A rental firm hires out automation modules to factories that need a transfer or pick-and-place unit for a few weeks. It needs an enclosed linear slide stage, driven by a rotating input shaft and supplied without a motor. Each hire puts the stage into another machine. Units come back dirty, struck by tools, and sometimes run into their ends by a badly set controller. They work horizontally indoors at 5 to 40 °C. Chips and tools falling from above must stay off the working parts, and technicians must be able to renew wearing parts with ordinary tools. The firm's green must show along both sides.

The stage must fit what the firm owns:

- Drive units: 75 mm square adapter, 60 mm spigot 3 mm long, four M5 on a 90 mm circle, and a coupling for a 20 h7 shaft with a DIN 6885 key. They must fit on the left or the right.
- Machine beds: 140 mm wide, two rows of M6 screws 84 mm apart, two 6 mm pins 300 mm apart on the centreline.
- Tooling plates: four M6, 150 mm across by 110 mm along, with a 6 mm pin midway on each side.
- Sensors that clamp into a 5 mm profile slot with M4 nuts.

This is a middle-priced product. The maker machines, grinds, cuts sheet and assembles; its suppliers extrude, cast, mould, forge, coat and sell standard components.

| Target | Value |
|---|---|
| Yearly volume | 600 |
| Payload | 40 kg, centre up to 150 mm above its mounting face |
| Stroke | 300 mm |
| Acceleration, full payload | 5 m/s² |
| Travel per input turn | 135 mm |
| Stalled input torque to withstand | 7.2 N m |
| Positioning | ±0.1 mm |
| Run into an end, full payload | 0.5 m/s, no damage |
| Width of body on the bed | 140 mm |
| Overall length × width × height | 650 × 190 × 105 mm at most |
| Mass | 10 kg at most |

# The design

**What the load asks**

I allow 2 kg for the moving part of the stage, so about 42 kg accelerates at 5 m/s². That takes 210 N, and 30 N for friction makes 240 N. Over 300 mm the load peaks at √(5 × 0.3) = 1.2 m/s, halfway, which is 544 rpm at 135 mm a turn.

A ball screw is stiff, but with a 20 mm lead it would turn at 3,700 rpm and need gearing to give 135 mm a turn. A rack leaves greased teeth open to dirt. A toothed belt gives the travel directly: 27 teeth of 5 mm make 135 mm. An 8 mm pitch does not divide into it. I take HTD 5M, 30 wide, polyurethane with steel cords. The pitch radius is 21.5 mm, so 240 N needs 5.2 N m, and a motor stalled at 7.2 N m pulls 335 N.

**Getting the load out of a closed box**

The tooling plate's screws are 150 apart and the body is 140 wide, so the load has to come out beside the body. Bellows would keep dirt out best. Folded to a fifth of a 300 stroke, they take 60 mm at each end, and the stage grows past 700. I choose a fixed roof between two end plates, with a slot along each side. The carriage reaches through the slots and rises into two bars. Their tops stand at 103, 3 above the cover, so a flat plate can bridge it. Still unsolved are the slots, 23 high, which stay open to fingers and to dust from the side.

The length comes out as follows. Two guide blocks in a row need a carriage 146 long. With 320 of travel, 30 mm of buffer at each end and two 12 mm end plates, the body is 550. The drive housing adds 78, which makes 628. A second housing for the idler would make 706, over the limit. The idler therefore goes inside the body, and the carriage's trough is cut open so that it can pass over it.

**Guides and frame**

The belt needs the middle, so two size 15 ball rails stand 84 apart, directly above the bed screws. With the payload's centre 150 above the bars, 200 N acts about 190 above the belt: 38 N m. Over a block spacing of 70 mm that is 540 N on a pair, or 270 N a block. With 100 N of weight, a block carries about 370 N against a rating of 11.4 kN. The right rail lies against a milled shoulder. The left one has 0.5 mm of float and is tightened after the carriage has been run along it, so the two rows don't fight.

Milled from solid, the base would start as a 12.6 kg block. At 600 a year an extrusion die is worthwhile. The base, cover and carriage are all 6063-T6 extrusions, milled where something must sit true. The base's section also gives the T-slots for bed nuts and sensors, the screw ports for the end plates, and a groove for a green PVC strip on each side. Each strip is 0.5 short at each end, because PVC grows more than aluminium when warm.

The end plates are milled from 12 mm 6061-T6. The belt pulls both of them against the base, so their M5 screws don't carry its tension, but do carry the push of a run into an end. The buffers stand on the carriage, two at each end: on the idler's end plate they would cover the screws that lock the idler. The cover's crown is a hollow chamber, milled off at both ends to clear the end plates.

**Keeping the belt in its teeth**

The slack run must never go loose. The worst place is the drive end of the travel with the belt pulling toward the idler: the short run then loses 92 % of the pull. With each run set to 450 N, 450 − 0.92 × 335 leaves 140 N. In the other direction the short run rises to 760 N. Eight teeth in each clamp share that, which is 32 N per centimetre of width each. The teeth lie in grooves milled across a ridge on the carriage, under a screwed cap that squeezes the belt's back by 0.14.

At the drive pulley, the housing's round pocket clears the belt's back by 1.6 mm. A tooth is 2 mm high, so it cannot jump. The same wall leads a new belt round the pulley.

**Drive end**

The two runs load the shaft with up to 1,200 N. Midway between bearings 66.5 apart that bends it with 20 N m, or 45 MPa at the keyway, where 16.5 mm of depth remains. The keyway's notch doubles it to about 90, and C45 bears some 200 reversing. The input bearing is a 6004 and the far one a 6302. Both are 42 outside, so one bore serves both. The far journal is only 15, which lets the pulley pass over it and leaves a shoulder for the bearing. The housing has the same recess and threads on both sides, so turning the shaft and pulley round changes the hand. Two thin turned caps hold the bearings and leave 4 mm of the recess for the adapter's spigot.

**Idler end**

The idler turns on two 6000 bearings on a fixed axle in a forked bracket. An M6 screw through the end plate pulls the bracket back, with 10 mm of adjustment. It has to pass beneath the belt, 28.5 below the axle, so the belt at rest tips the bracket forward: 900 N × 28.5 mm = 26 N m. I use that. The toes press down on ledges in the base, and hooks at the heel press up under two extruded lips, 49 mm behind the toes, with about 520 N, or 670 N when the motor stalls. Two set screws then jack the hooks up the same way, so locking does not disturb the tension.

**Assembly and service**

1. Strips, rails and blocks go into the base.
2. The front bearing and the key go onto the shaft. The pulley goes into the housing's pocket, and the shaft slides through it. The rear bearing and both caps follow. The housing is screwed to its end plate from inside, and the unit goes onto the base.
3. The idler unit slides in under the lips, and the carriage, with its four buffers on, is screwed to its blocks.
4. The belt is pushed in under the drive pulley, and a turn of the shaft winds it round. Both ends are clamped.
5. The idler end plate goes on, the belt is tensioned and the bracket locked. The blocks are greased and the cover is fitted.

To change a belt, a technician removes the cover and the two clamp caps and slackens the bracket. Both pulleys stay in place. The stage carries no cables; sensor leads run outside, from the side slots.

**Check against the brief**

- Volume: 600 a year suits extruded profiles with machining.
- Payload: met, about 370 N on a block rated 11.4 kN.
- Stroke: met, 300, with 10 more at each end before the buffers.
- Acceleration: met, 5.2 N m needed of the 7.2 allowed.
- Travel per turn: met, 135 mm.
- Stalled motor: met by calculation, with 140 N left in the slack run, and 90 MPa in the shaft and 62 in the idler's axle of the 200 that C45 bears.
- 5 to 40 °C: not shown. From 20 down to 5 °C the body shrinks 0.09 more than the belt's steel cords between the pulleys; the belt's stiffness, from its maker, must show how much of the 140 N that takes.
- Positioning ±0.1 mm: to be tested. There is no scale on the carriage, so belt stretch and pitch error count in full. Both must be worked out from the maker's figures; past ±0.1, each stage needs a measured correction or a scale.
- Running into an end: met by calculation, but the buffers' figures are my estimate and have to be tested. 0.5 m/s with 42 kg is 5.3 J, and a motor that still pushes adds to it. A pair of buffers 10 tall bears about 6 J, squeezed 3 mm at up to 4 kN. The motor's 335 N adds 1 J over those 3 mm, and 6.3 J is too much for them. Buffers 30 tall and just as wide give three times as far at the same force, so a pair bears about 18 J. It stops the load within 5.7 mm, at 2.5 kN: 5.3 J and 1.9 J from the motor make 7.2 J. With the payload's centre 183 above the buffers, that puts 2.5 kN × 183 / 70 / 2 = 3.3 kN on a block and on its rail's M4 screws, of which a single one of class 8.8 holds about 5 kN.
- Body width: met, 140 over the end plates.
- Overall size: met, 628 × 166.5 × 103, including the shaft and the bars, within 650 × 190 × 105.
- Mass: met. I budgeted 8 kg; adding up the pieces gives about 9.5 kg of the 10 allowed, of which the tall buffers' longer body, the hollow roof and the high bars take 0.6 kg.
- Drive, bed, tooling and sensor interfaces: met in size, with the drive on either side: recess 60, 4 deep, M5 on 90, shaft 20 h7; bed slots 84 and pins 300 apart; M6 at 150 × 110; side slots 5. The pins' fit isn't shown: their holes are all round, and 20 K warmer the base outgrows a steel bed by 0.07 between them. One hole of each pair must become a slot. Changing sides means opening the belt, taking the drive unit off the base and turning its housing half round on the end plate, all with hex keys, so one spare unit serves either side. The coupling's key and the bed nuts are not supplied.
- Falling chips and tools: met for chips, as the cover reaches 3 past the base's opening, and in strength by calculation for a tool on the crown; still to be tested, above all at the edges. The roof spans 526 between the end plates, and a 1 kg spanner that falls half a metre brings 5 J. A single skin 1.8 thick would have about 2,200 mm⁴ of section, and its edges, 9 below the centroid, would yield at 170 MPa after only 1 J. The crown is therefore a closed chamber, 66 wide and 12 deep, which brings the section to about 7,300 mm⁴. 48EI/L³ is then 169 N/mm, and 5 J at mid-span bends the roof 7.7 mm, at 1,300 N and 145 MPa, so it springs back. It stands 9.9 above the carriage and 8 above the buffers. The 0.3 left there is too close to trust, so the buffers must sit 2 lower. Beside the chamber the roof is a single skin, which a blow would also fold; I have no sum for that; it is due before release, and may call for a thicker skin.
- Green on both sides: met by the strips.
- Wearing parts renewed with ordinary tools: met for belt, guides and buffers. The bearings need a press, so I sell the drive unit and the idler as spares with their bearings fitted, to be exchanged with hex keys. That meets the need, but costs the firm more than loose bearings.
- Cost: not costed; the pieces must be priced at 600 a year to show a middle price.

Some weak spots stay open. A crash at 1.2 m/s carries about 30 J, beyond the buffers' 18 J. Limit sensors can't prevent it: they trip 10 before the buffers, and the motor's 335 N needs 90 to stop the load. The firm must say whether its controllers can cap the speed near the ends; if not, the stage needs shock absorbers. The carriage has no thread for the sensors' flag, which must hang from the tooling plate. The machine around the stage must guard the side slots; unless the firm agrees to that, they need guards of their own. The stage does not hold itself without a motor, so upright use would need a brake. Bed nuts enter from below, so they must be in place before the stage is set down.

Open points, none of them in the model that follows:

- Buffers and roof: no release before the buffers sit 2 lower, the roof's edges are calculated, and a run into each end is tested, and a tool's fall on the roof's crown and on its edges.
- Pins: no release before one hole of each pair is a slot.
- Belt at 5 °C: no release before its slack run is worked out from the maker's stiffness.
- Side slots and speed near the ends: no release before the firm has answered, and guards or shock absorbers are added if it can't provide for them.
- Cost: no release before the pieces are priced.
- Positioning: no release before ±0.1 mm is tested.
- Spare units: can follow the release, but must be in stock before the first hire.

design.py (build123d, millimetres) builds the pieces and their assembly, and ends with product, the parts list, where each made piece names the folder of its shop programs. Its other words: bodies: what moves as one, the first standing still; joins: how the copies of a body hold; joints: a tree, each at 0 in the pose drawn; flexible: thin and springy; stops: copies that meet at the end of a range; couples: gears, screws, belts and cables; order: each copy with the way it comes from, and how far; show: about six seconds of the product at work; set: formed after fitting; in_place: wound, tied or threaded where it sits; carries: the load of its use; yearly: how many are made in a year; spec: the ratings, loads, sizes and flows of such a product; tools: tool points with their payload; tolerances: datums, sizes and fits that matter, by piece. Part 1 of 2:

FILE: design.py
"""Enclosed belt-driven linear stage: 140 wide, 300 stroke, 135 mm a turn of the input shaft, 40 kg. Sold bare, without motor or sensors.

x runs across the stage, y along it from the idler end, z up from the underside.
"""

import math

from build123d import *


# Threads and holes
PITCH = {3: 0.5, 4: 0.7, 5: 0.8, 6: 1.0}
TAP_DRILL = {3: 2.5, 4: 3.3, 5: 4.2, 6: 5.0}
CLEARANCE = {3: 3.4, 4: 4.5, 5: 5.5, 6: 6.6}
COUNTERBORE = {4: 8, 5: 10, 6: 11}
HEAD_SINK = 6.5  # depth of the M5 and M6 counterbores
MOUTH = 0.4  # lead-in of tapped and reamed holes
EDGE = 0.5  # chamfer on machined edges
STOCK = 0.5  # left on the extrusions where they are milled
DIE_R = 0.5  # least corner of an extrusion
DOWEL_D, DOWEL_L, DOWEL_DEPTH, DOWEL_SLOT_L = 4, 12, 7, 5
DOWEL_PRESS_D, DOWEL_SLIP_D = DOWEL_D - 0.02, DOWEL_D + 0.02

# Body
WIDTH, LENGTH, PLATE_T = 140, 550, 12
BASE_L = LENGTH - 2 * PLATE_T
BASE_X, BASE_H = 69, 64.5
BASE_FOOT, BASE_SHOULDER_Z, BASE_RIM_X = 2.5, 58, 63
WALL_X, BOSS_X = 64, 60.5  # inside of the side wall, and of its two bosses
FLOOR_Z, CHANNEL_X, LEDGE_Z, GUTTER_Z = 5, 24.3, 9, 11
GIB_X, GIB_Z, GIB_T = 30, 14, 3  # a lip over each ledge holds the idler bracket's heel down
PORTS = [(59, 7), (64.5, 56.5)]  # screw ports for the end plates
PORT_SLIT, PORT_THREAD = 2.1, 13
BASE_DOWEL_Z = 15
FOOT_SLOT_W, FOOT_SLOT_LIP, FOOT_NUT_W, FOOT_SLOT_H, FOOT_TIP_H = 6.6, 2.5, 10.4, 8, 10  # for DIN 557 M6 square nuts and their bolts' tips
NUT_ENTRY_D, NUT_ENTRY_DEPTH, NUT_ENTRY_Y = 15, 3, 231  # the nuts go in here, as the end plates shut the slots
FOOT_DOWEL_D, FOOT_DOWEL_PITCH = 6, 300
SIDE_SLOT_Z, SIDE_SLOT_W = 17, 5
SIDE_SLOT_LIP, SIDE_NUT_W, SIDE_SLOT_DEPTH, SIDE_SLOT_BEVEL = 1.8, 12, 6.3, 2  # profile slot 5, with room for M4 drop-in nuts to roll in from the front
SLOT_NUT_Y = 24
STRIP_Z, STRIP_W = 40, 10
STRIP_T, STRIP_LIP, STRIP_FOOT_W, STRIP_FOOT_T, STRIP_R = 2.5, 1, 13, 1.2, 0.4  # T-shaped groove and foot
STRIP_PLAY, STRIP_END_PLAY = 0.2, 0.5  # the PVC grows more than the base when warm
FLUTES, FLUTE_W, FLUTE_DEPTH = (7.5, 10, 12.5), 1.2, 0.4  # fine lines on each side of the strip

# End plates and cover
PLATE_FOOT = 4
PLATE_LIFT = 0.3  # only the base bears on the machine's bed
PLATE_HIP_Z, PLATE_NECK_X, PLATE_NECK_Z, PLATE_EAVE_Z = 59, 63.5, 66, 87
ROOF_X, ROOF_Z, ROOF_ANGLE, ROOF_IN_X = 58, 92, 8, 40
CROWN_X, COVER_TOP, COVER_T = 36.5, 100, 1.8
PLATE_H = COVER_TOP - COVER_T
CORNER_R, HOLLOW_R = 3, 4.5
COVER_L, COVER_LIP = LENGTH - 2, 0.7
COVER_FLUTES = (21.5, 24.5, 27.5)
CHAMBER_W, CHAMBER_Z, CHAMBER_PLAY = 66, 88, 1  # the hollow crown stiffens the roof against falling tools, and ends short of the end plates
COVER_SCREW_X, COVER_SCREW_Y, COVER_THREAD = 47, 6.5, 10
TENSION_Z = 12.5
MARK_X, MARK_Z, MARK_L, MARK_W, MARK_R, MARK_DEPTH = 52, 86.5, 8, 4, 1, 0.5  # marks the side of the reference rail
WINDOW_W, WINDOW_H = 36, 50
BUFFER_X, BUFFER_Z, BUFFER_D, BUFFER_TIP_D, BUFFER_H = 28, 70, 20, 16, 30  # two on each end of the carriage's legs, facing the end plates
BUFFER_STUD, BUFFER_THREAD = 6, 7.5  # in blind holes

# Guides: size 15 profile rail to ISO 12090
RAIL_X, SEAT_Z, RAIL_L = 42, 24, 480
RAIL_W, RAIL_H, RAIL_WAIST, RAIL_PITCH, RAIL_HOLES = 15, 15, 11, 60, 8
RAIL_HEAD, RAIL_SINK, RAIL_THREAD = 7.5, 5.3, 8
SEAT_IN_X, SEAT_WAIST, SHOULDER_W, SHOULDER_H, FLOAT = 34, 10, 3, 3, 0.5
BLOCK_W, BLOCK_L, BLOCK_STEEL_L, BLOCK_H, BLOCK_GAP = 34, 61.4, 39.4, 28, 4.3
BLOCK_HOLES, BLOCK_THREAD, BLOCK_Y = 26, 5, 35  # blocks and grease nipples stay within the length of the carriage
BLOCK_TOP = SEAT_Z + BLOCK_H

# Carriage
CARRIAGE_Y, CARRIAGE_L = 286.5, 146
BAR_X, BAR_W, BAR_TOP, BAR_BOTTOM = 75, 13, 103, 67.5
BAR_FLUTE_Z = 71
BAR_HOLE_PITCH, BAR_THREAD, BAR_DOWEL_D, BAR_MOUTH = 55, 12, 6, 0.8  # M6 payload holes and 6 H7 dowel holes
DECK_TOP, WING_Z, WING_R = 78, 69.5, 4
TROUGH_X, LEG_VOID_W, LEG_WALL = 22, 15, 5  # the belt lies in an open trough between the legs
IDLER_ROOM_R = 6.5  # corners of the cut-out in the trough's floor, which passes over the idler
BLOCK_SINK = 5.3

# Drive housing
HOUSING_W, HOUSING_SIZE, SHAFT_Z = 94, 78, 41
SHAFT_Y = LENGTH + HOUSING_SIZE / 2
RECESS_D, RECESS_DEPTH = 60, 7  # pilot 60 H8; 4 of its depth stay free over the cap, for a spigot of 3.5 at most
FLANGE_PCD, FLANGE_THREAD = 90, 10  # for the adapter, 78 square at most, that holds the buyer's coupling and motor or gearbox
POCKET_W, POCKET_R = 53, 7  # the pulley goes in here
GUARD_D, GUARD_W = 48.5, 38  # the pocket's round end clears the belt's back by less than a tooth's height: it leads a new belt round, and no tooth can jump
HOUSING_SCREW_X, HOUSING_SCREW_Z = 36, 18
CAP_T, CAP_D, CAP_SPIGOT_IN, CAP_PCD, CAP_THREAD, CAP_SINK_D = 3, 59.9, 36, 50, 6.5, 6.8
CAP_FACE = HOUSING_W / 2 - RECESS_DEPTH
SPIGOT_L, SPIGOT_PLAY, END_FLOAT, CAP_BORE, CAP_EDGE = 0.35, 0.4, 0.15, 20.6, 0.3

# Belt: HTD 5M to ISO 13050, 30 wide, on two equal pulleys
# Each run is set to 450 N. The stall torque of 7.2 N m pulls 335 N, and leaves 140 N in the slack run at the worst place.
BELT_PITCH, BELT_W, BELT_TEETH, PULLEY_TEETH = 5, 30, 242, 27
BELT_BACK, BELT_LAND = 1.17, 0.57  # outside and inside the pitch line
BELT_TOOTH = [(0.5, 1.98), (1.05, 1.62), (1.4, 1.05), (1.5, 0.3), (1.85, 0)]  # half a tooth: along the belt, below the land
GROOVE_DEPTH, GROOVE_TOP, GROOVE_ROOT, GROOVE_R, TIP_R = 2.16, 3.25, 3.05, 1.48, 0.45
LEAD = PULLEY_TEETH * BELT_PITCH
PITCH_R = LEAD / math.tau
TIP_D, PULLEY_FLANGE_D = 2 * (PITCH_R - BELT_LAND), 47
SPAN = (BELT_TEETH - PULLEY_TEETH) * BELT_PITCH / 2
IDLER_Y, IDLER_Z = SHAFT_Y - SPAN, SHAFT_Z

# Drive shaft and its pulley, measured from the middle of the belt
SHAFT_D, SHAFT_TIP, STUB_UNDER = 20, 85, 0.02  # stub and pulley seat 20 h7
KEY_W, KEY_DEPTH, KEY_L, KEY_END = 6, 3.5, 32, 3  # keyway for a DIN 6885 A 6 x 6 x 32 key
BEARING_OD, FRONT_BEARING_W, REAR_BEARING_W = 42, 12, 13  # 6004 and 6302
BEARING_FACE = CAP_FACE - SPIGOT_L - END_FLOAT
NECK_D, COLLAR_D, TAIL, CENTRE_DEPTH = 15, 24, BEARING_FACE, 3.5
JOURNAL_OVER, RELIEF_W, RELIEF_DEPTH = 0.01, 1.5, 0.25  # journals k6, with a relief at each ground shoulder
COLLAR_FACE, SEAT_END = BEARING_FACE - FRONT_BEARING_W, BEARING_FACE - REAR_BEARING_W
PULLEY_W, PULLEY_FLANGE_T, HUB_D, HUB_L, HUB_KEY_DEPTH, HUB_SCREW_D, HUB_SCREW_L = 32, 1.5, 36, 8, 2.8, 5, 5
PULLEY_FACE = PULLEY_W / 2 + PULLEY_FLANGE_T
STUB_KEY_Z, PULLEY_KEY_Z = SHAFT_TIP - KEY_END - KEY_L / 2, KEY_END + KEY_L / 2 - SEAT_END

# Idler
AXLE_D, AXLE_FLATS, AXLE_PLAY = 10, 8, 0.15
AXLE_GROUND_D = AXLE_D - 0.01  # g6: it slides through the inner rings, which stand still
IDLER_BEARING_OD, IDLER_BEARING_W, IDLER_BEARING_X = 26, 8, 6.5  # 6000, and the shoulder that it is pressed to
IDLER_BORE, IDLER_SHOULDER_D, IDLER_MOUTH_D = IDLER_BEARING_OD - 0.02, 22, 31  # the tight part of N7, as the outer rings turn in aluminium; the wide mouths keep the staking off the seats
AXLE_GROOVE_D, AXLE_GROOVE_W, AXLE_RING_T = 9.6, 1.1, 1  # DIN 471 10 x 1
AXLE_RING_X = IDLER_BEARING_X + IDLER_BEARING_W
TEETH_W, IDLER_W, IDLER_SEAT_D, IDLER_BEAD_D = 31, 34.2, 35, 36.2
IDLER_FLANGE_T, IDLER_FLANGE_PLAY = 1.21, 0.2

# Idler bracket, measured from the idler's axis; the tension screw moves it 5 either way
FORK_IN_X, FORK_X, FORK_Y, FORK_TOP, FORK_BOTTOM = 18, 24, 14, 47, 5.5
HEEL_Y, FORK_BACK, TOE_Y, FORK_R = 33, 19, 32, 10
FOOT_X, FOOT_TOP, HOOK_X, PAD_L, SOLE_RELIEF = 29.5, 19, 33, 8, 0.5
AXLE_SCREW_X = (FORK_IN_X + FORK_X) / 2
LOCK_X, LOCK_Y, LOCK_L = 26.5, 21, 12  # each lock screw stands on a ledge of the base, beside its hook

# Belt clamps: a toothed ridge on the carriage and two caps, at the drive end so that they stay clear of the idler
CLAMP_TEETH, CLAMP_GROOVE_W, CLAMP_GROOVE_DEPTH, CLAMP_EDGE, CLAMP_GAP = 8, 3.2, 2.2, 0.3, 1
CLAMP_L, CLAMP_W, CLAMP_CAP_H = CLAMP_TEETH * BELT_PITCH, 43.4, 9
CLAMP_OFFSET = CARRIAGE_L / 2 - CLAMP_L - CLAMP_GAP  # from the carriage's middle to where the belt's ends meet; the outer cap stays clear of the buffers
CLAMP_START = CLAMP_OFFSET - CLAMP_L - CLAMP_GAP / 2
RIDGE_W, RIDGE_H, RIDGE_TOP = BELT_W + 0.5, 2.5, round(SHAFT_Z + TIP_D / 2, 1)
CLAMP_Z, CLAMP_PLAY, CLAMP_SQUEEZE = RIDGE_TOP - RIDGE_H, 0.2, 0.14
CLAMP_CHANNEL_W, CLAMP_CHANNEL_DEPTH = RIDGE_W + CLAMP_PLAY, RIDGE_H + BELT_LAND + BELT_BACK - CLAMP_SQUEEZE
CLAMP_SCREW_X, CLAMP_SCREW_Y = 18.5, 12.5
BELT_JOINT_Y = CARRIAGE_Y + CLAMP_OFFSET

# Travel from the place as drawn, buffer to buffer: the stroke and 10 more at each end, where the buyer's limit sensors trip.
# Each pair of buffers stops the full load from 0.5 m/s.
STROKE = 300
TRAVEL = [PLATE_T + BUFFER_H + CARRIAGE_L / 2 - CARRIAGE_Y, LENGTH - PLATE_T - BUFFER_H - CARRIAGE_L / 2 - CARRIAGE_Y]
TURNS = [360 * end / LEAD for end in TRAVEL]
STROKE_TURNS = [360 * (sum(TRAVEL) + end * STROKE) / 2 / LEAD for end in (-1, 1)]

# Hole patterns
SIDES = (-1, 1)
PORT_SPOTS = [(side * x, z) for x, z in PORTS for side in SIDES]
BASE_DOWEL_SPOTS = [(side * RAIL_X, BASE_DOWEL_Z) for side in SIDES]
HOUSING_SCREW_SPOTS = [(side * HOUSING_SCREW_X, up * HOUSING_SCREW_Z) for up in SIDES for side in SIDES]
HOUSING_DOWEL_SPOTS = [(side * HOUSING_SCREW_X, 0) for side in SIDES]
RAIL_SPOTS = [(side * RAIL_X, (k - (RAIL_HOLES - 1) / 2) * RAIL_PITCH) for side in SIDES for k in range(RAIL_HOLES)]
LOCK_SPOTS = [(side * LOCK_X, -LOCK_Y) for side in SIDES]
BUFFER_SPOTS = [(side * BUFFER_X, BUFFER_Z) for side in SIDES]
FOOT_DOWEL_SPOTS = [(0, end * FOOT_DOWEL_PITCH / 2) for end in SIDES]
NUT_ENTRY_SPOTS = [(side * RAIL_X, end * NUT_ENTRY_Y) for side in SIDES for end in SIDES]
BLOCK_SPOTS = [(side * RAIL_X, end * BLOCK_Y) for side in SIDES for end in SIDES]
BLOCK_SCREW_SPOTS = [(x + side * BLOCK_HOLES / 2, y + end * BLOCK_HOLES / 2) for x, y in BLOCK_SPOTS for side in SIDES for end in SIDES]
PAYLOAD_SPOTS = [(side * BAR_X, end * BAR_HOLE_PITCH) for side in SIDES for end in SIDES]
PAYLOAD_DOWEL_SPOTS = [(side * BAR_X, 0) for side in SIDES]
CLAMP_SCREW_SPOTS = [(side * CLAMP_SCREW_X, end * CLAMP_SCREW_Y) for side in SIDES for end in SIDES]
CLAMP_MIDDLES = [CLAMP_OFFSET + end * (CLAMP_L + CLAMP_GAP) / 2 for end in SIDES]
CLAMP_THREAD_SPOTS = [(x, middle + y) for middle in CLAMP_MIDDLES for x, y in CLAMP_SCREW_SPOTS]
CLAMP_GROOVES = [CLAMP_OFFSET + (k + 0.5) * BELT_PITCH for k in range(-CLAMP_TEETH, CLAMP_TEETH)]
CAP_SPOTS, FLANGE_SPOTS = ([(side * pcd / math.sqrt(8), up * pcd / math.sqrt(8)) for side in SIDES for up in SIDES] for pcd in (CAP_PCD, FLANGE_PCD))

UP = (Align.CENTER, Align.CENTER, Align.MIN)
DOWN = (Align.CENTER, Align.CENTER, Align.MAX)


# ---------------------------------------------------------------- shared features

def symmetric(half):
    """A face from the right half of its outline, given as (x, z, corner radius) from the bottom up."""
    corners = half + [(-x, z, r) for x, z, r in reversed(half)]
    with BuildSketch() as face:
        with BuildLine():
            FilletPolyline(*[(x, z) for x, z, _ in corners], radius=[r for _, _, r in corners], close=True)
        make_face()
    return face.sketch


def beside(line, gap):
    """The corners of a line that runs parallel to the given one, to its right."""
    ways = [(Vector(b[:2]) - Vector(a[:2])).normalized() for a, b in zip(line, line[1:])]
    corners = []
    for (x, z, r), before, after in zip(line, ways[:1] + ways, ways + ways[-1:]):
        shift = (before + after) * (gap / (1 + before.dot(after)))
        corners.append((x + shift.Y, z - shift.X, r and r + math.copysign(gap, before.cross(after).Z)))
    return corners


def plain_hole(d, depth):
    Cylinder(d / 2, depth, align=DOWN, mode=Mode.SUBTRACT)


def lead_in(d, width=MOUTH):
    Cone(d / 2, d / 2 + width, width, align=DOWN, mode=Mode.SUBTRACT)


def tapped_hole(size, depth, blind=True, mouth=MOUTH):
    plain_hole(size, depth)
    if mouth:
        lead_in(size, mouth)
    if blind:
        plain_hole(TAP_DRILL[size], depth + 3 * PITCH[size])


def reamed_hole(d, depth, mouth=MOUTH):
    plain_hole(d, depth + 1)
    lead_in(d, mouth)


def counterbored_hole(size, depth, sink=HEAD_SINK):
    plain_hole(CLEARANCE[size], depth)
    plain_hole(COUNTERBORE[size], sink)


def dowel_slot(rim):
    with BuildSketch() as slot:
        SlotOverall(DOWEL_SLOT_L + 2 * rim, DOWEL_SLIP_D + 2 * rim)
    return slot.sketch


def dowel_seats(face, spots):
    """A reamed hole for the first dowel and a slot for the second, so that their spacing needn't be exact."""
    hole, slot = (face.location * Pos(*spot) for spot in spots)
    with Locations(hole):
        reamed_hole(DOWEL_SLIP_D, DOWEL_DEPTH)
    extrude(slot * dowel_slot(0), -DOWEL_DEPTH - 1, mode=Mode.SUBTRACT)
    loft([slot * dowel_slot(MOUTH), slot * Pos(0, 0, -MOUTH) * dowel_slot(0)], ruled=True, mode=Mode.SUBTRACT)


def facing(y, way):
    """The plane across the stage at y that looks along way, with its first axis along x."""
    return Plane((0, y, 0), x_dir=(-way, 0, 0), z_dir=(0, way, 0))


def turned(*profile):
    """The half section of a round piece, from its (diameter, z) corners."""
    with BuildSketch(Plane.XZ) as half:
        with BuildLine():
            Polyline(*[(d / 2, z) for d, z in profile], close=True)
        make_face()
    return half.sketch


def pulley_section():
    """The teeth of both pulleys, with the first one on +x."""
    flare = (GROOVE_TOP - GROOVE_ROOT) / 2 / GROOVE_DEPTH
    with BuildSketch() as groove:
        Polygon((EDGE, GROOVE_TOP / 2 + flare * EDGE), (-GROOVE_DEPTH, GROOVE_ROOT / 2), (-GROOVE_DEPTH, -GROOVE_ROOT / 2), (EDGE, -GROOVE_TOP / 2 - flare * EDGE), align=None)
        fillet(groove.vertices().sort_by(Axis.X)[:2], GROOVE_R)
    with BuildSketch() as section:
        Circle(TIP_D / 2)
        with PolarLocations(TIP_D / 2, PULLEY_TEETH, start_angle=180 / PULLEY_TEETH):
            add(groove.sketch, mode=Mode.SUBTRACT)
        fillet([corner for corner in section.vertices() if math.hypot(corner.X, corner.Y) > TIP_D / 2 - TIP_R and abs(corner.Y) > TIP_R], TIP_R)
    return section.sketch


def flute(x, z):
    """Corners of a fine groove in an upright face, from the bottom up."""
    return [(x, z - FLUTE_W / 2, 0), (x - FLUTE_DEPTH, z, 0), (x, z + FLUTE_W / 2, 0)]


# ---------------------------------------------------------------- frame

def base_section():
    """The channel as extruded, with stock on its underside and rail seats."""
    r, lip_x, slot_x = DIE_R, BASE_X - SIDE_SLOT_LIP, BASE_X - SIDE_SLOT_DEPTH
    rail_side = RAIL_X + RAIL_W / 2
    foot_slot = [(FOOT_SLOT_W / 2, -STOCK), (FOOT_SLOT_W / 2, FOOT_SLOT_LIP), (FOOT_NUT_W / 2, FOOT_SLOT_LIP), (FOOT_NUT_W / 2, FOOT_SLOT_H),
                 (FOOT_SLOT_W / 2, FOOT_SLOT_H), (FOOT_SLOT_W / 2, FOOT_TIP_H)]
    side_slot = [(BASE_X, SIDE_SLOT_W / 2), (lip_x, SIDE_SLOT_W / 2), (lip_x, SIDE_NUT_W / 2), (slot_x + SIDE_SLOT_BEVEL, SIDE_NUT_W / 2), (slot_x, SIDE_NUT_W / 2 - SIDE_SLOT_BEVEL)]
    strip_groove = [(BASE_X, STRIP_W / 2), (BASE_X - STRIP_LIP, STRIP_W / 2), (BASE_X - STRIP_LIP, STRIP_FOOT_W / 2), (BASE_X - STRIP_T, STRIP_FOOT_W / 2)]
    underside = [(RAIL_X - u, z, r) for u, z in foot_slot] + [(RAIL_X + u, z, r) for u, z in reversed(foot_slot)]
    underside += [(BASE_X - BASE_FOOT - STOCK, -STOCK, r), (BASE_X, BASE_FOOT, 2)]
    outside = [
        *[(x, SIDE_SLOT_Z - v, r) for x, v in side_slot], *[(x, SIDE_SLOT_Z + v, r) for x, v in reversed(side_slot)],
        *[corner for v in reversed(FLUTES) for corner in flute(BASE_X, STRIP_Z - v)],
        *[(x, STRIP_Z - v, STRIP_R) for x, v in strip_groove], *[(x, STRIP_Z + v, STRIP_R) for x, v in reversed(strip_groove)],
        *[corner for v in FLUTES for corner in flute(BASE_X, STRIP_Z + v)],
        (BASE_X, BASE_SHOULDER_Z, 8), (BASE_RIM_X, BASE_H, 2), (BOSS_X, BASE_H, 1)]
    inside = [(BOSS_X, BLOCK_TOP, 1), (WALL_X, BLOCK_TOP - 3.5, 2), (WALL_X, SEAT_Z + 2, 2), (BOSS_X, SEAT_Z - 1.5, 2), (BOSS_X, GUTTER_Z, 0)]
    pedestal = [
        (RAIL_X + SEAT_WAIST / 2, GUTTER_Z, 2), (RAIL_X + SEAT_WAIST / 2, SEAT_Z - 7, 2), (rail_side + SHOULDER_W, SEAT_Z - 2, 1),
        (rail_side + SHOULDER_W, SEAT_Z + SHOULDER_H, r), (rail_side - STOCK, SEAT_Z + SHOULDER_H, r), (rail_side - STOCK, SEAT_Z + STOCK, r),
        (SEAT_IN_X, SEAT_Z + STOCK, r), (SEAT_IN_X, GIB_Z + 2 * GIB_T, 2), (GIB_X, GIB_Z + GIB_T, 1), (GIB_X, GIB_Z, r), (SEAT_IN_X, GIB_Z, r)]
    floor = [(SEAT_IN_X, LEDGE_Z, r), (CHANNEL_X, LEDGE_Z, r), (CHANNEL_X, FLOOR_Z, r)]
    with BuildSketch() as section:
        add(symmetric(underside + outside + inside + pedestal + floor))
        with Locations(*PORT_SPOTS):
            Circle(TAP_DRILL[5] / 2, mode=Mode.SUBTRACT)
        (low_x, low_z), (high_x, high_z) = PORTS
        with Locations(*[(side * low_x, low_z) for side in SIDES]):
            Rectangle(PORT_SLIT, GUTTER_Z - low_z + 1, align=(Align.CENTER, Align.MIN), mode=Mode.SUBTRACT)
        with Locations((0, high_z)):
            Rectangle(2 * high_x, PORT_SLIT, mode=Mode.SUBTRACT)
    return section.sketch


def make_base():
    with BuildPart() as base:
        extrude(Plane.XZ * base_section(), BASE_L / 2, both=True)
        Box(WIDTH, LENGTH, 2 * STOCK, align=DOWN, mode=Mode.SUBTRACT)  # underside
        with Locations((-FLOAT / 2, 0, SEAT_Z)):  # both rail seats; only the right shoulder touches its rail
            Box(2 * RAIL_X + RAIL_W + FLOAT, LENGTH, 2 * SHOULDER_H, align=UP, mode=Mode.SUBTRACT)
        with Locations(*[(x, y, SEAT_Z) for x, y in RAIL_SPOTS]):
            tapped_hole(4, RAIL_THREAD)
        with Locations(*[Location((x, y, 0), (180, 0, 0)) for x, y in FOOT_DOWEL_SPOTS]):
            reamed_hole(FOOT_DOWEL_D, FLOOR_Z)
        with Locations(*[Location((x, y, 0), (180, 0, 0)) for x, y in NUT_ENTRY_SPOTS]):
            plain_hole(NUT_ENTRY_D, NUT_ENTRY_DEPTH)
        for end in SIDES:
            with Locations(facing(end * BASE_L / 2, end)):
                with Locations(*PORT_SPOTS):
                    tapped_hole(5, PORT_THREAD, blind=False, mouth=0)
                with Locations(*BASE_DOWEL_SPOTS):
                    reamed_hole(DOWEL_PRESS_D, DOWEL_DEPTH)
    return base.part


def strip_section():
    foot, face, step = STRIP_FOOT_W / 2 - STRIP_PLAY, STRIP_W / 2 - STRIP_PLAY, STRIP_FOOT_T - STRIP_T
    return symmetric([(x, z, STRIP_R) for x, z in ((foot, -STRIP_T), (foot, step), (face, step), (face, -STRIP_PLAY))])


def make_side_strip():
    with BuildPart() as strip:
        extrude(Plane.XZ * strip_section(), BASE_L / 2 - STRIP_END_PLAY, both=True)
    return strip.part


def roof_height(x):
    return ROOF_Z + (ROOF_X - x) * math.tan(math.radians(ROOF_ANGLE))


def roof_corners():
    """The top of an end plate, which is also the inside of the cover."""
    return [(ROOF_X, ROOF_Z, CORNER_R), (ROOF_IN_X, roof_height(ROOF_IN_X), HOLLOW_R), (CROWN_X, PLATE_H, 1)]


def roof_seat(side, y):
    """Where a cover screw enters an end plate, square to the slope."""
    return Location((side * COVER_SCREW_X, y, roof_height(COVER_SCREW_X)), (0, side * ROOF_ANGLE, 0))


def plate_section():
    half = WIDTH / 2
    return symmetric([(half - PLATE_FOOT + PLATE_LIFT, PLATE_LIFT, CORNER_R), (half, PLATE_FOOT, CORNER_R), (half, PLATE_HIP_Z, CORNER_R),
                      (PLATE_NECK_X, PLATE_NECK_Z, HOLLOW_R), (PLATE_NECK_X, PLATE_EAVE_Z, 1), *roof_corners()])


def end_plate():
    """What both end plates share. The inner face lies on y = 0, the outer one toward -y."""
    with BuildPart() as plate:
        extrude(Plane.XZ * plate_section(), PLATE_T, dir=(0, -1, 0))
        chamfer(plate.faces().sort_by(Axis.Y)[0].edges(), EDGE)
        with Locations(facing(-PLATE_T, -1)):
            with Locations(*PORT_SPOTS):
                counterbored_hole(5, PLATE_T)
        dowel_seats(facing(0, 1), BASE_DOWEL_SPOTS)
        with Locations(*[roof_seat(side, COVER_SCREW_Y - PLATE_T) for side in SIDES]):
            tapped_hole(5, COVER_THREAD)
    return plate.part


def make_idler_end_plate():
    with BuildPart() as plate:
        add(end_plate())
        with Locations(facing(-PLATE_T, -1)):
            with Locations((0, TENSION_Z)):
                counterbored_hole(6, PLATE_T)
        with BuildSketch(facing(-PLATE_T, -1)):
            with Locations((MARK_X, MARK_Z)):
                RectangleRounded(MARK_L, MARK_W, MARK_R, rotation=-ROOF_ANGLE)
        extrude(amount=-MARK_DEPTH, mode=Mode.SUBTRACT)
    return plate.part


def make_drive_end_plate():
    with BuildPart() as plate:
        add(end_plate())
        with BuildSketch(facing(0, 1)):  # window for the belt
            with Locations((0, SHAFT_Z)):
                RectangleRounded(WINDOW_W, WINDOW_H, HOLLOW_R)
        extrude(amount=-PLATE_T, mode=Mode.SUBTRACT)
        with Locations(facing(0, 1)):  # housing screws
            with Locations(*[(x, SHAFT_Z + z) for x, z in HOUSING_SCREW_SPOTS]):
                counterbored_hole(5, PLATE_T)
        dowel_seats(facing(-PLATE_T, -1), [(x, SHAFT_Z + z) for x, z in HOUSING_DOWEL_SPOTS])
    return plate.part


def cover_section():
    inside = [(PLATE_NECK_X - COVER_LIP, PLATE_EAVE_Z + COVER_LIP, 0), *roof_corners(), (0, PLATE_H, 0)]
    outside = beside(inside, COVER_T)[:-1]
    flutes = [(x + u, COVER_TOP - v, 0) for x in reversed(COVER_FLUTES) for u, v in ((FLUTE_W, 0), (0, FLUTE_DEPTH), (-FLUTE_W, 0))]
    lip = [(*corner[:2], DIE_R) for corner in (inside[0], outside[0])]
    return symmetric(inside[-2:0:-1] + lip + outside[1:] + flutes)


def make_cover():
    with BuildPart() as cover:
        extrude(Plane.XZ * cover_section(), COVER_L / 2, both=True)
        with BuildSketch(Plane.XZ):  # the crown's chamber, milled off over the end plates
            with Locations((0, CHAMBER_Z)):
                RectangleRounded(CHAMBER_W, PLATE_H + COVER_T / 2 - CHAMBER_Z, DIE_R, align=(Align.CENTER, Align.MIN))
            with Locations((0, CHAMBER_Z + COVER_T)):
                RectangleRounded(CHAMBER_W - 2 * COVER_T, COVER_TOP - CHAMBER_Z, DIE_R, align=(Align.CENTER, Align.MIN), mode=Mode.SUBTRACT)
        extrude(amount=BASE_L / 2 - CHAMBER_PLAY, both=True)
        with Locations(*[roof_seat(side, end * (LENGTH / 2 - COVER_SCREW_Y)) for side in SIDES for end in SIDES]):
            Hole(CLEARANCE[5] / 2, 2 * COVER_T)
    return cover.part


# ---------------------------------------------------------------- carriage

def carriage_section():
    """The saddle and its two bars as extruded, with stock on the bar tops, the block seats and the belt's seat."""
    r, bar_in, bar_out = DIE_R, BAR_X - BAR_W / 2, BAR_X + BAR_W / 2
    block_in, block_out, ridge_x = RAIL_X - BLOCK_W / 2, RAIL_X + BLOCK_W / 2, RIDGE_W / 2 + STOCK
    leg = [(block_in + STOCK, BLOCK_TOP - SHOULDER_H, r), (block_in + STOCK, BLOCK_TOP - STOCK, r), (block_out, BLOCK_TOP - STOCK, r), (block_out, WING_Z, 2)]
    bar = [(bar_in, WING_Z, 1), (bar_in + 2, BAR_BOTTOM, 1), (bar_out, BAR_BOTTOM, r), *flute(bar_out, BAR_FLUTE_Z),
           (bar_out, BAR_TOP + STOCK, r), (bar_in, BAR_TOP + STOCK, r), (bar_in, DECK_TOP, WING_R)]
    trough = [(TROUGH_X, DECK_TOP, 1), (TROUGH_X, CLAMP_Z + STOCK, r), (ridge_x, CLAMP_Z + STOCK, r), (ridge_x, RIDGE_TOP + STOCK, r)]
    with BuildSketch() as section:
        add(symmetric(leg + bar + trough))
        with Locations(*[(side * RAIL_X, (BLOCK_TOP + DECK_TOP) / 2) for side in SIDES]):
            RectangleRounded(LEG_VOID_W, DECK_TOP - BLOCK_TOP - 2 * LEG_WALL, 3, mode=Mode.SUBTRACT)
    return section.sketch


def clamp_groove():
    """The seat of one of the belt's teeth, with its edges broken."""
    r, c = CLAMP_GROOVE_W / 2, CLAMP_EDGE
    with BuildSketch() as groove:
        with BuildLine():
            Polyline((r, r - CLAMP_GROOVE_DEPTH), (r, -c), (r + c, 0), (-r - c, 0), (-r, -c), (-r, r - CLAMP_GROOVE_DEPTH))
            ThreePointArc((-r, r - CLAMP_GROOVE_DEPTH), (0, -CLAMP_GROOVE_DEPTH), (r, r - CLAMP_GROOVE_DEPTH))
        make_face()
    return groove.sketch


def make_carriage():
    with BuildPart() as carriage:
        extrude(Plane.XZ * carriage_section(), CARRIAGE_L / 2, both=True)
        with Locations((0, 0, BAR_TOP)):
            Box(2 * (BAR_X + BAR_W), LENGTH, 2 * STOCK, align=UP, mode=Mode.SUBTRACT)
        chamfer(carriage.edges().group_by(Axis.Z)[-1], EDGE)
        with Locations((RAIL_X + 1, 0, BLOCK_TOP), (FLOAT - RAIL_X - 1, 0, BLOCK_TOP)):  # block seats; only the right shoulder touches its blocks
            Box(BLOCK_W + 2, LENGTH, 2 * SHOULDER_H, align=DOWN, mode=Mode.SUBTRACT)
        with Locations((0, 0, RIDGE_TOP)):  # the belt's seat
            Box(2 * TROUGH_X, LENGTH, 2 * STOCK, align=UP, mode=Mode.SUBTRACT)
        with Locations(*[(side * (TROUGH_X + RIDGE_W / 2) / 2, 0, CLAMP_Z) for side in SIDES]):  # the caps stand beside it
            Box(TROUGH_X - RIDGE_W / 2, LENGTH, RIDGE_H, align=UP, mode=Mode.SUBTRACT)
        with BuildSketch(Plane.YZ):
            with Locations(*[(y, RIDGE_TOP) for y in CLAMP_GROOVES]):
                add(clamp_groove())
        extrude(amount=TROUGH_X, both=True, mode=Mode.SUBTRACT)
        with BuildSketch():  # room for the idler
            with Locations((0, CLAMP_START - CARRIAGE_L / 2)):
                RectangleRounded(2 * TROUGH_X, CARRIAGE_L, IDLER_ROOM_R)
        extrude(amount=DECK_TOP, mode=Mode.SUBTRACT)
        with Locations(*[(x, y, CLAMP_Z) for x, y in CLAMP_THREAD_SPOTS]):
            tapped_hole(3, CLAMP_Z - BLOCK_TOP + SHOULDER_H, blind=False)
        with Locations(*[(x, y, DECK_TOP) for x, y in BLOCK_SCREW_SPOTS]):
            counterbored_hole(4, DECK_TOP - BLOCK_TOP, BLOCK_SINK)
        for end in SIDES:
            with Locations(facing(end * CARRIAGE_L / 2, end)):
                with Locations(*BUFFER_SPOTS):
                    tapped_hole(4, BUFFER_THREAD)
        with Locations((0, 0, BAR_TOP)):
            with Locations(*PAYLOAD_SPOTS):
                tapped_hole(6, BAR_THREAD, mouth=BAR_MOUTH)
            with Locations(*PAYLOAD_DOWEL_SPOTS):
                reamed_hole(BAR_DOWEL_D, BAR_THREAD, mouth=BAR_MOUTH)
    return carriage.part


def make_clamp_cap():  # its channel centres it on the carriage's ridge and squeezes the belt's back
    with BuildPart() as cap:
        Box(CLAMP_W, CLAMP_L, CLAMP_CAP_H, align=UP)
        chamfer(cap.edges().group_by(Axis.Z)[-1], EDGE)
        Box(CLAMP_CHANNEL_W, CLAMP_L, CLAMP_CHANNEL_DEPTH, align=UP, mode=Mode.SUBTRACT)
        chamfer(cap.edges().filter_by(Axis.Y).group_by(Axis.Z)[0], CLAMP_EDGE)
        with Locations(*[(x, y, CLAMP_CAP_H) for x, y in CLAMP_SCREW_SPOTS]):
            plain_hole(CLEARANCE[3], CLAMP_CAP_H)
    return cap.part


# ---------------------------------------------------------------- drive unit

def make_drive_housing():
    """About the middle of the shaft; the face toward -y lies on the drive-end plate."""
    front = facing(-HOUSING_SIZE / 2, -1)
    with BuildPart() as housing:
        Box(HOUSING_W, HOUSING_SIZE, HOUSING_SIZE)
        for side in SIDES:
            chamfer(housing.faces().sort_by(Axis.X)[min(side, 0)].edges(), EDGE)
        with BuildSketch(front):
            RectangleRounded(POCKET_W, GUARD_D, POCKET_R)
        extrude(amount=-HOUSING_SIZE / 2, mode=Mode.SUBTRACT)
        chamfer(housing.faces().sort_by(Axis.Y)[0].inner_wires()[0].edges(), EDGE)
        Cylinder(GUARD_D / 2, GUARD_W, rotation=(0, 90, 0), mode=Mode.SUBTRACT)
        with Locations(front):
            with Locations(*HOUSING_SCREW_SPOTS):
                tapped_hole(5, PORT_THREAD)
            with Locations(*HOUSING_DOWEL_SPOTS):
                reamed_hole(DOWEL_PRESS_D, DOWEL_DEPTH)
        Cylinder(BEARING_OD / 2, HOUSING_W, rotation=(0, 90, 0), mode=Mode.SUBTRACT)  # both bearing seats, 42 H7
        for side in SIDES:
            with Locations(Location((side * HOUSING_W / 2, 0, 0), (0, side * 90, 0))):
                plain_hole(RECESS_D, RECESS_DEPTH)
                lead_in(RECESS_D, EDGE)
                with Locations(*FLANGE_SPOTS):
                    tapped_hole(5, FLANGE_THREAD)
                with Locations((0, 0, -RECESS_DEPTH)):
                    lead_in(BEARING_OD, EDGE)
                    with Locations(*CAP_SPOTS):
                        tapped_hole(3, CAP_THREAD)
    return housing.part


def make_drive_shaft():
    """Along z, with the pulley's seat about the origin and the input toward +z."""
    stub_d, rear_d, front_d, c = SHAFT_D - STUB_UNDER, NECK_D + JOURNAL_OVER, SHAFT_D + JOURNAL_OVER, EDGE
    rear_relief, front_relief = NECK_D - 2 * RELIEF_DEPTH, SHAFT_D - 2 * RELIEF_DEPTH
    with BuildPart() as shaft:
        revolve(turned(
            (0, CENTRE_DEPTH - TAIL), (2 * CENTRE_DEPTH * math.tan(math.radians(30)), -TAIL),  # centre hole
            (rear_d - 2 * c, -TAIL), (rear_d, c - TAIL), (rear_d, -SEAT_END - RELIEF_W), (rear_relief, -SEAT_END - RELIEF_W), (rear_relief, -SEAT_END),
            (stub_d - 2 * c, -SEAT_END), (stub_d, c - SEAT_END), (stub_d, PULLEY_FACE - RELIEF_W), (front_relief, PULLEY_FACE - RELIEF_W), (front_relief, PULLEY_FACE),
            (COLLAR_D, PULLEY_FACE), (COLLAR_D, COLLAR_FACE), (front_relief, COLLAR_FACE), (front_relief, COLLAR_FACE + RELIEF_W),
            (front_d, COLLAR_FACE + RELIEF_W), (front_d, CAP_FACE), (stub_d, CAP_FACE), (stub_d, SHAFT_TIP - 2 * c), (stub_d - 4 * c, SHAFT_TIP), (0, SHAFT_TIP)), Axis.Z)
        with BuildSketch(Plane.XZ.offset(SHAFT_D / 2)):
            with Locations((0, STUB_KEY_Z), (0, PULLEY_KEY_Z)):
                SlotOverall(KEY_L, KEY_W, rotation=90)
        extrude(amount=-KEY_DEPTH, mode=Mode.SUBTRACT)
    return shaft.part


def bearing_cap(bore):
    """The flange stands on z = 0; its rim centres it in the recess, and the short spigot stops the bearing's outer ring."""
    spigot_d, spigot_l, c = BEARING_OD - SPIGOT_PLAY, SPIGOT_L, CAP_EDGE
    with BuildPart() as cap:
        revolve(turned((bore, 0), (CAP_SPIGOT_IN, 0), (CAP_SPIGOT_IN, -spigot_l), (spigot_d, -spigot_l), (spigot_d, 0),
                       (CAP_D, 0), (CAP_D, CAP_T - c), (CAP_D - 2 * c, CAP_T), (bore, CAP_T)), Axis.Z)
        with Locations(*[(x, y, CAP_T) for x, y in CAP_SPOTS]):
            CounterSinkHole(CLEARANCE[3] / 2, CAP_SINK_D / 2, CAP_T, counter_sink_angle=90)
    return cap.part


def make_open_cap():
    return bearing_cap(CAP_BORE)


def make_blind_cap():
    return bearing_cap(0)


# ---------------------------------------------------------------- idler unit

def bracket_plan():
    """The bracket's foot seen from above, with a hook on each side of its heel."""
    tip, root = PAD_L / 2, PAD_L / 2 + HOOK_X - FOOT_X
    hook = [(FOOT_X, -LOCK_Y - root, FORK_R), (HOOK_X, -LOCK_Y - tip, 0), (HOOK_X, tip - LOCK_Y, 0), (FOOT_X, root - LOCK_Y, FORK_R)]
    return symmetric([(FOOT_X, -HEEL_Y, 0), *hook, (FOOT_X, TOE_Y, 2)])


def make_idler_bracket():
    """y = 0 is the idler's axis. The belt presses the toes on the base's ledges and the heel's hooks up under its gibs, and then the bracket stands level.
    The lock screws jack the hooks the same way from the ledges, so locking doesn't move the idler."""
    sole = LEDGE_Z + SOLE_RELIEF
    with BuildPart() as bracket:
        extrude(Plane.XY.offset(sole) * bracket_plan(), FOOT_TOP - sole, dir=(0, 0, 1))
        with Locations(*[(side * HOOK_X, 0, GIB_Z) for side in SIDES]):
            Box(2 * (HOOK_X - FOOT_X), LENGTH, FOOT_TOP, align=UP, mode=Mode.SUBTRACT)
        with BuildSketch(Plane.XY.offset(LEDGE_Z)):  # toes
            add(bracket_plan())
            with Locations((0, TOE_Y)):
                Rectangle(WIDTH, 2 * PAD_L, mode=Mode.INTERSECT)
        extrude(amount=SOLE_RELIEF, dir=(0, 0, 1))
        for y0, y1 in ((-HEEL_Y, -FORK_BACK), (TOE_Y - PAD_L, TOE_Y)):  # two ribs in the base's channel keep the axle square
            with Locations((0, (y0 + y1) / 2, FORK_BOTTOM)):
                Box(2 * FORK_X, y1 - y0, sole - FORK_BOTTOM, align=UP)
        chamfer(bracket.edges().group_by(Axis.Z)[0].filter_by(Axis.Y), EDGE)
        with BuildSketch():  # room for the idler and the belt's lower run
            with Locations((0, TOE_Y)):
                RectangleRounded(2 * FORK_IN_X, 2 * (TOE_Y + FORK_BACK), FORK_R)
        extrude(amount=FOOT_TOP, mode=Mode.SUBTRACT)
        with Locations(*[(side * AXLE_SCREW_X, 0, FOOT_TOP) for side in SIDES]):  # cheeks
            Box(FORK_X - FORK_IN_X, 2 * FORK_Y, FORK_TOP - FOOT_TOP, align=UP)
        with Locations((0, -AXLE_PLAY / 2, IDLER_Z - AXLE_D / 2)):  # slots for the axle's flats
            Box(WIDTH, AXLE_FLATS + AXLE_PLAY, FORK_TOP, align=UP, mode=Mode.SUBTRACT)
        chamfer(bracket.edges().filter_by(Axis.X).filter_by_position(Axis.Z, FORK_TOP, FORK_TOP).filter_by_position(Axis.Y, -AXLE_D / 2, AXLE_D / 2), EDGE)
        with Locations(*[(x, y, FOOT_TOP) for x, y in LOCK_SPOTS]):
            tapped_hole(4, FOOT_TOP - sole, blind=False)
        with Locations(facing(FORK_Y, 1)):
            with Locations(*[(side * AXLE_SCREW_X, IDLER_Z) for side in SIDES]):
                plain_hole(CLEARANCE[3], FORK_Y)
        with Locations(facing(-HEEL_Y, -1)):
            with Locations((0, TENSION_Z)):
                tapped_hole(6, HEEL_Y - FORK_BACK, blind=False)
    return bracket.part


def make_idler_axle():
    groove = [(AXLE_GROUND_D, AXLE_RING_X), (AXLE_GROOVE_D, AXLE_RING_X), (AXLE_GROOVE_D, AXLE_RING_X + AXLE_GROOVE_W), (AXLE_GROUND_D, AXLE_RING_X + AXLE_GROOVE_W)]
    half = groove + [(AXLE_GROUND_D, FORK_X - EDGE), (AXLE_D - 2 * EDGE, FORK_X), (0, FORK_X)]
    with BuildPart() as axle:
        revolve(turned(*[(d, -z) for d, z in reversed(half)], *half), Axis.Z)
        with Locations(*[(0, side * (AXLE_FLATS + AXLE_D) / 2, end * (FORK_X - AXLE_PLAY)) for side in SIDES for end in SIDES]):
            Box(AXLE_D, AXLE_D, 2 * (FORK_X - FORK_IN_X), mode=Mode.SUBTRACT)
        with Locations(facing(AXLE_FLATS / 2, 1)):
            with Locations(*[(0, end * AXLE_SCREW_X) for end in SIDES]):
                tapped_hole(3, AXLE_FLATS, blind=False, mouth=0)
    return axle.part


def idler_body(rim):
    """The toothed idler, with the given corners from a flange's seat to the end face."""
    end_z = rim[-1][1]
    bore = [(IDLER_SHOULDER_D, IDLER_BEARING_X), (IDLER_BORE, IDLER_BEARING_X), (IDLER_BORE, AXLE_RING_X - EDGE), (IDLER_BORE + 2 * EDGE, AXLE_RING_X),
            (IDLER_MOUTH_D, AXLE_RING_X), (IDLER_MOUTH_D, end_z), (0, end_z)]
    hub = [*rim, (0, end_z)]
    with BuildPart() as pulley:
        extrude(pulley_section(), TEETH_W / 2, both=True)
        revolve(turned(*[(d, -z) for d, z in reversed(hub)], *hub), Axis.Z)
        revolve(turned(*[(d, -z) for d, z in reversed(bore)], *bore), Axis.Z, mode=Mode.SUBTRACT)
    return pulley.part


def make_idler_pulley():  # its rims are staked over the flanges
    bead_z = TEETH_W / 2 + IDLER_FLANGE_T
    return idler_body([(IDLER_SEAT_D, bead_z), (IDLER_BEAD_D, bead_z), (IDLER_BEAD_D, IDLER_W / 2)])


def make_idler_flange():
    with BuildPart() as flange:
        with BuildSketch():
            Circle(PULLEY_FLANGE_D / 2)
            Circle((IDLER_SEAT_D + IDLER_FLANGE_PLAY) / 2, mode=Mode.SUBTRACT)
        extrude(amount=IDLER_FLANGE_T)
    return flange.part


# ---------------------------------------------------------------- bought parts

def belt_point(s, h):
    """The point that lies s along the belt from where its ends meet, toward the drive, and h outside the pitch line."""
    r, s = PITCH_R + h, s - (SHAFT_Y - BELT_JOINT_Y)
    if s < 0:
        return s, r
    if s < LEAD / 2:
        return r * math.sin(s / PITCH_R), r * math.cos(s / PITCH_R)
    s -= LEAD / 2
    if s < SPAN:
        return -s, -r
    s -= SPAN + LEAD / 2
    if s < 0:
        return r * math.sin(s / PITCH_R) - SPAN, r * math.cos(s / PITCH_R)
    return s - SPAN, r


def make_belt():
    """In place round both pulleys, about the drive shaft's axis."""
    r, tooth = PITCH_R + BELT_BACK, [(-u, depth) for u, depth in reversed(BELT_TOOTH)] + BELT_TOOTH
    with BuildPart() as belt:
        with BuildLine(Plane.YZ) as back:
            Line((-SPAN, r), (0, r))
            ThreePointArc((0, r), (r, 0), (0, -r))
            Line((0, -r), (-SPAN, -r))
            ThreePointArc((-SPAN, -r), (-SPAN - r, 0), (-SPAN, r))
        teeth = Wire.make_polygon([(0, *belt_point((k + 0.5) * BELT_PITCH + u, -BELT_LAND - depth)) for k in range(BELT_TEETH) for u, depth in tooth])
        extrude(Face(back.wire(), [teeth]).moved(Pos(-BELT_W / 2, 0, 0)), BELT_W, dir=(1, 0, 0))
    return belt.part


def hub_screw_seats():
    """Where the drive pulley's two set screws bear: on the key, and on the shaft."""
    z = -PULLEY_FACE - HUB_L / 2
    return [Location((0, KEY_DEPTH - KEY_W - SHAFT_D / 2, z), (90, 0, 0)), Location(((SHAFT_D - STUB_UNDER) / 2, 0, z), (0, 90, 0))]


def make_drive_pulley():
    """Flanged, with its hub toward -z and its keyway toward -y."""
    with BuildPart() as pulley:
        extrude(pulley_section(), PULLEY_W / 2, both=True)
        with Locations((0, 0, PULLEY_W / 2), (0, 0, -PULLEY_FACE)):
            Cylinder(PULLEY_FLANGE_D / 2, PULLEY_FLANGE_T, align=UP)
        with Locations((0, 0, -PULLEY_FACE)):
            Cylinder(HUB_D / 2, HUB_L, align=DOWN)
        Hole(SHAFT_D / 2)
        with Locations((0, 0, PULLEY_FACE)):
            lead_in(SHAFT_D, EDGE)
        Box(KEY_W, SHAFT_D / 2 + HUB_KEY_DEPTH, HOUSING_W, align=(Align.CENTER, Align.MAX, Align.CENTER), mode=Mode.SUBTRACT)
        with Locations(*hub_screw_seats()):
            Cylinder(HUB_SCREW_D / 2, SHAFT_D, mode=Mode.SUBTRACT)
    return pulley.part


def make_pulley_set_screws():
    with BuildPart() as screws:
        with Locations(*[seat * Pos(0, 0, HUB_SCREW_L) for seat in hub_screw_seats()]):
            add(make_screw(HUB_SCREW_D, HUB_SCREW_L, "set"))
    return screws.part


def make_key():
    with BuildPart() as key:
        with BuildSketch():
            SlotOverall(KEY_L, KEY_W)
        extrude(amount=KEY_W)
        chamfer(key.edges().group_by(Axis.Z)[0] + key.edges().group_by(Axis.Z)[-1], 0.3)
    return key.part


def rail_section(play=0.0):
    side, waist, h = RAIL_W / 2 + play, RAIL_WAIST / 2 + play, RAIL_H
    return Plane.XZ * symmetric([(x, z, 0) for x, z in ((side, 0), (side, 0.45 * h), (waist, 0.58 * h), (waist, 0.68 * h), (side, 0.8 * h), (side, 0.95 * h + play), (side - 0.05 * h, h + play))])


def make_rail():
    with BuildPart() as rail:
        extrude(rail_section(), RAIL_L / 2, both=True)
        with Locations((0, 0, RAIL_H)):
            with GridLocations(1, RAIL_PITCH, 1, RAIL_HOLES):
                CounterBoreHole(CLEARANCE[4] / 2, RAIL_HEAD / 2, RAIL_SINK)
    return rail.part


def make_guide_block():
    with BuildPart() as block:
        with Locations((0, 0, BLOCK_GAP)):
            Box(BLOCK_W, BLOCK_STEEL_L, BLOCK_H - BLOCK_GAP, align=UP)
            chamfer(block.edges().filter_by(Axis.Y).group_by(Axis.Z)[-1], EDGE)
            Box(BLOCK_W - 1, BLOCK_L - 3, BLOCK_H - BLOCK_GAP - 1, align=UP)  # end caps
            Box(BLOCK_W - 2, BLOCK_L, BLOCK_H - BLOCK_GAP - 2, align=UP)  # wipers
        extrude(rail_section(0.05), BLOCK_L / 2, both=True, mode=Mode.SUBTRACT)
        with BuildSketch(facing(BLOCK_L / 2, 1)):  # grease nipple
            with Locations((0, BLOCK_H - 7)):
                RegularPolygon(2.5, 6, major_radius=False)
        extrude(amount=2.5)
        with Locations((0, BLOCK_L / 2 + 4, BLOCK_H - 7)):
            Sphere(2)
        with Locations((0, 0, BLOCK_H)):
            with GridLocations(BLOCK_HOLES, BLOCK_HOLES, 2, 2):
                plain_hole(4, BLOCK_THREAD)
    return block.part


def make_bearing_ring(bore, outside, width, inner):
    """One ring of a sealed ball bearing, standing on z = 0; balls and seals count to the outer one."""
    parting = bore + 0.32 * (outside - bore)
    with BuildPart() as ring:
        Cylinder((parting if inner else outside) / 2, width, align=UP)
        if not inner:
            chamfer(ring.edges().filter_by(GeomType.CIRCLE), 0.3)
        Cylinder((bore if inner else parting + 0.1) / 2, width, align=UP, mode=Mode.SUBTRACT)
    return ring.part


def make_axle_circlip():
    seat, band, lug, gap, eye = AXLE_GROOVE_D / 2, 1.8, 3.3, 2.4, 1.5
    with BuildPart() as ring:
        with BuildSketch():
            with Locations((0, 0.2 * band)):
                Circle(seat + 0.8 * band)
            Rectangle(gap + 4 * eye, seat + lug, align=(Align.CENTER, Align.MAX))
            Circle(seat + lug, mode=Mode.INTERSECT)
            Circle(seat, mode=Mode.SUBTRACT)
            Rectangle(gap, seat + 2 * lug, align=(Align.CENTER, Align.MAX), mode=Mode.SUBTRACT)
            with PolarLocations(seat + lug - eye, 2, start_angle=246, angular_range=96):
                Circle(eye / 2, mode=Mode.SUBTRACT)
        extrude(amount=AXLE_RING_T)
    return ring.part


def make_buffer():
    with BuildPart() as buffer:
        Cone(BUFFER_D / 2, BUFFER_TIP_D / 2, BUFFER_H, align=UP)
        fillet(buffer.edges().group_by(Axis.Z)[-1], 1)
        Cylinder(2, BUFFER_STUD, align=DOWN)
    return buffer.part


def make_slot_nut():
    """Its shoulders bear under the slot's lips at z = 0; its round back lets it roll in, and a sprung ball presses on the slot's floor and keeps it in its place."""
    with BuildPart() as nut:
        with BuildSketch(Plane.YZ.offset(-4)):
            with BuildLine():
                Polyline((4, -1.5), (4, 0), (2.4, 0), (2.4, 0.8), (-2.4, 0.8), (-2.4, 0), (-4, 0), (-4, -1.5))
                ThreePointArc((-4, -1.5), (0, -3.7), (4, -1.5))
            make_face()
        extrude(amount=11.5)
        with Locations((5.9, 0, 1 + SIDE_SLOT_LIP - SIDE_SLOT_DEPTH)):
            Sphere(1)
        Hole(2)
    return nut.part

def make_screw(size, length, head="cap"):
    """ISO 4762 cap, ISO 7380 button, ISO 10642 countersunk or ISO 4026 set screw, with its shank toward -z."""
    head_d, head_h, key = {("cap", 3): (5.5, 3, 2.5), ("cap", 4): (7, 4, 3), ("cap", 5): (8.5, 5, 4), ("cap", 6): (10, 6, 5),
                           ("button", 5): (9.5, 2.75, 3), ("countersunk", 3): (6.72, 1.86, 2), ("set", 4): (4, 4, 2), ("set", 5): (5, 4, 2.5)}[head, size]
    top = head_h if head in ("cap", "button") else 0
    with BuildPart() as screw:
        Cylinder(size / 2, length, align=DOWN)
        chamfer(screw.edges().group_by(Axis.Z)[0], 0.12 * size)
        if head == "cap":
            Cylinder(head_d / 2, head_h, align=UP)
            chamfer(screw.edges().group_by(Axis.Z)[-1], 0.1 * size)
        elif head == "button":
            with BuildSketch(Plane.XZ):
                with BuildLine():
                    Polyline((0.4 * size, head_h), (0, head_h), (0, 0), (head_d / 2, 0), (head_d / 2, 0.4))
                    RadiusArc((0.4 * size, head_h), (head_d / 2, 0.4), size)
                make_face()
            revolve(axis=Axis.Z)
        elif head == "countersunk":
            Cone(size / 2, head_d / 2, head_h, align=DOWN)
        with BuildSketch(Plane.XY.offset(top)):
            RegularPolygon(key / 2, 6, major_radius=False)
        extrude(amount=-0.55 * head_h, mode=Mode.SUBTRACT)
    return screw.part


def make_dowel():
    with BuildPart() as dowel:
        Cylinder(DOWEL_D / 2, DOWEL_L, align=UP)
        chamfer(dowel.edges().filter_by(GeomType.CIRCLE), 0.4)
    return dowel.part


# ---------------------------------------------------------------- assembly

def endwise(x, y, z, way):
    """A place whose z axis points along the stage, toward way."""
    return Location((x, y, z), (-90 * way, 0, 0))


def crosswise(x, y, z, way):
    """A place whose z axis points across the stage, toward way."""
    return Location((x, y, z), (0, 90 * way, 0))


def in_mesh(y):
    """The turn of a pulley at y that sets a tooth between two teeth of the belt."""
    return Rot(0, 0, math.degrees(math.remainder(BELT_JOINT_Y - y, BELT_PITCH) / PITCH_R))


if __name__ == "__main__":
    middle, inner_face = LENGTH / 2, LENGTH - PLATE_T
    drive = crosswise(0, SHAFT_Y, SHAFT_Z, -1) * in_mesh(SHAFT_Y)
    idler = crosswise(0, IDLER_Y, IDLER_Z, -1) * in_mesh(IDLER_Y)
    caps = [crosswise(side * CAP_FACE, SHAFT_Y, SHAFT_Z, side) for side in SIDES]
    idler_sides = [crosswise(0, IDLER_Y, IDLER_Z, side) for side in SIDES]
    strip, rail, block, buffer, dowel = make_side_strip(), make_rail(), make_guide_block(), make_buffer(), make_dowel()
    clamp_cap, idler_flange, axle_circlip = make_clamp_cap(), make_idler_flange(), make_axle_circlip()
    idler_inner, idler_outer = (make_bearing_ring(AXLE_D, IDLER_BEARING_OD, IDLER_BEARING_W, inner) for inner in (True, False))
    front_inner, front_outer = (make_bearing_ring(SHAFT_D, BEARING_OD, FRONT_BEARING_W, inner) for inner in (True, False))
    rear_inner, rear_outer = (make_bearing_ring(NECK_D, BEARING_OD, REAR_BEARING_W, inner) for inner in (True, False))
    m3x8, m3x16, m4x12, m4x16, m4x25 = make_screw(3, 8, "countersunk"), make_screw(3, 16), make_screw(4, LOCK_L, "set"), make_screw(4, 16), make_screw(4, 25)
    m5x10, m5x16 = make_screw(5, 10, "button"), make_screw(5, 16)

    assembly = Compound(children=[
        Location((0, middle, 0)) * make_base(),  # Base-1
        *[crosswise(side * BASE_X, middle, STRIP_Z, side) * strip for side in SIDES],  # Side strip
        crosswise(SIDE_SLOT_LIP - BASE_X, SLOT_NUT_Y, SIDE_SLOT_Z, -1) * Rot(0, 0, 90) * make_slot_nut(),  # Slot nut-1
        Location((0, PLATE_T, 0)) * make_idler_end_plate(),  # Idler end plate-1
        Location((0, inner_face, 0), (0, 0, 180)) * make_drive_end_plate(),  # Drive end plate-1
        *[endwise(x, middle + end * (BASE_L - DOWEL_L) / 2, z, end) * dowel for end in SIDES for x, z in BASE_DOWEL_SPOTS],  # Plate dowel
        *[endwise(x, middle + end * (middle - HEAD_SINK), z, end) * m5x16 for end in SIDES for x, z in PORT_SPOTS],  # Plate screw
        Location((0, middle, 0)) * make_cover(),  # Cover-1
        *[roof_seat(side, middle + end * (middle - COVER_SCREW_Y)) * Pos(0, 0, COVER_T) * m5x10 for end in SIDES for side in SIDES],  # Cover screw
        *[Location((side * RAIL_X, middle, SEAT_Z)) * rail for side in SIDES],  # Rail
        *[Location((x, middle + y, SEAT_Z + RAIL_H - RAIL_SINK)) * m4x16 for x, y in RAIL_SPOTS],  # Rail screw
        *[Location((x, CARRIAGE_Y + y, SEAT_Z), (0, 0, 0 if y > 0 else 180)) * block for x, y in BLOCK_SPOTS],  # Guide block
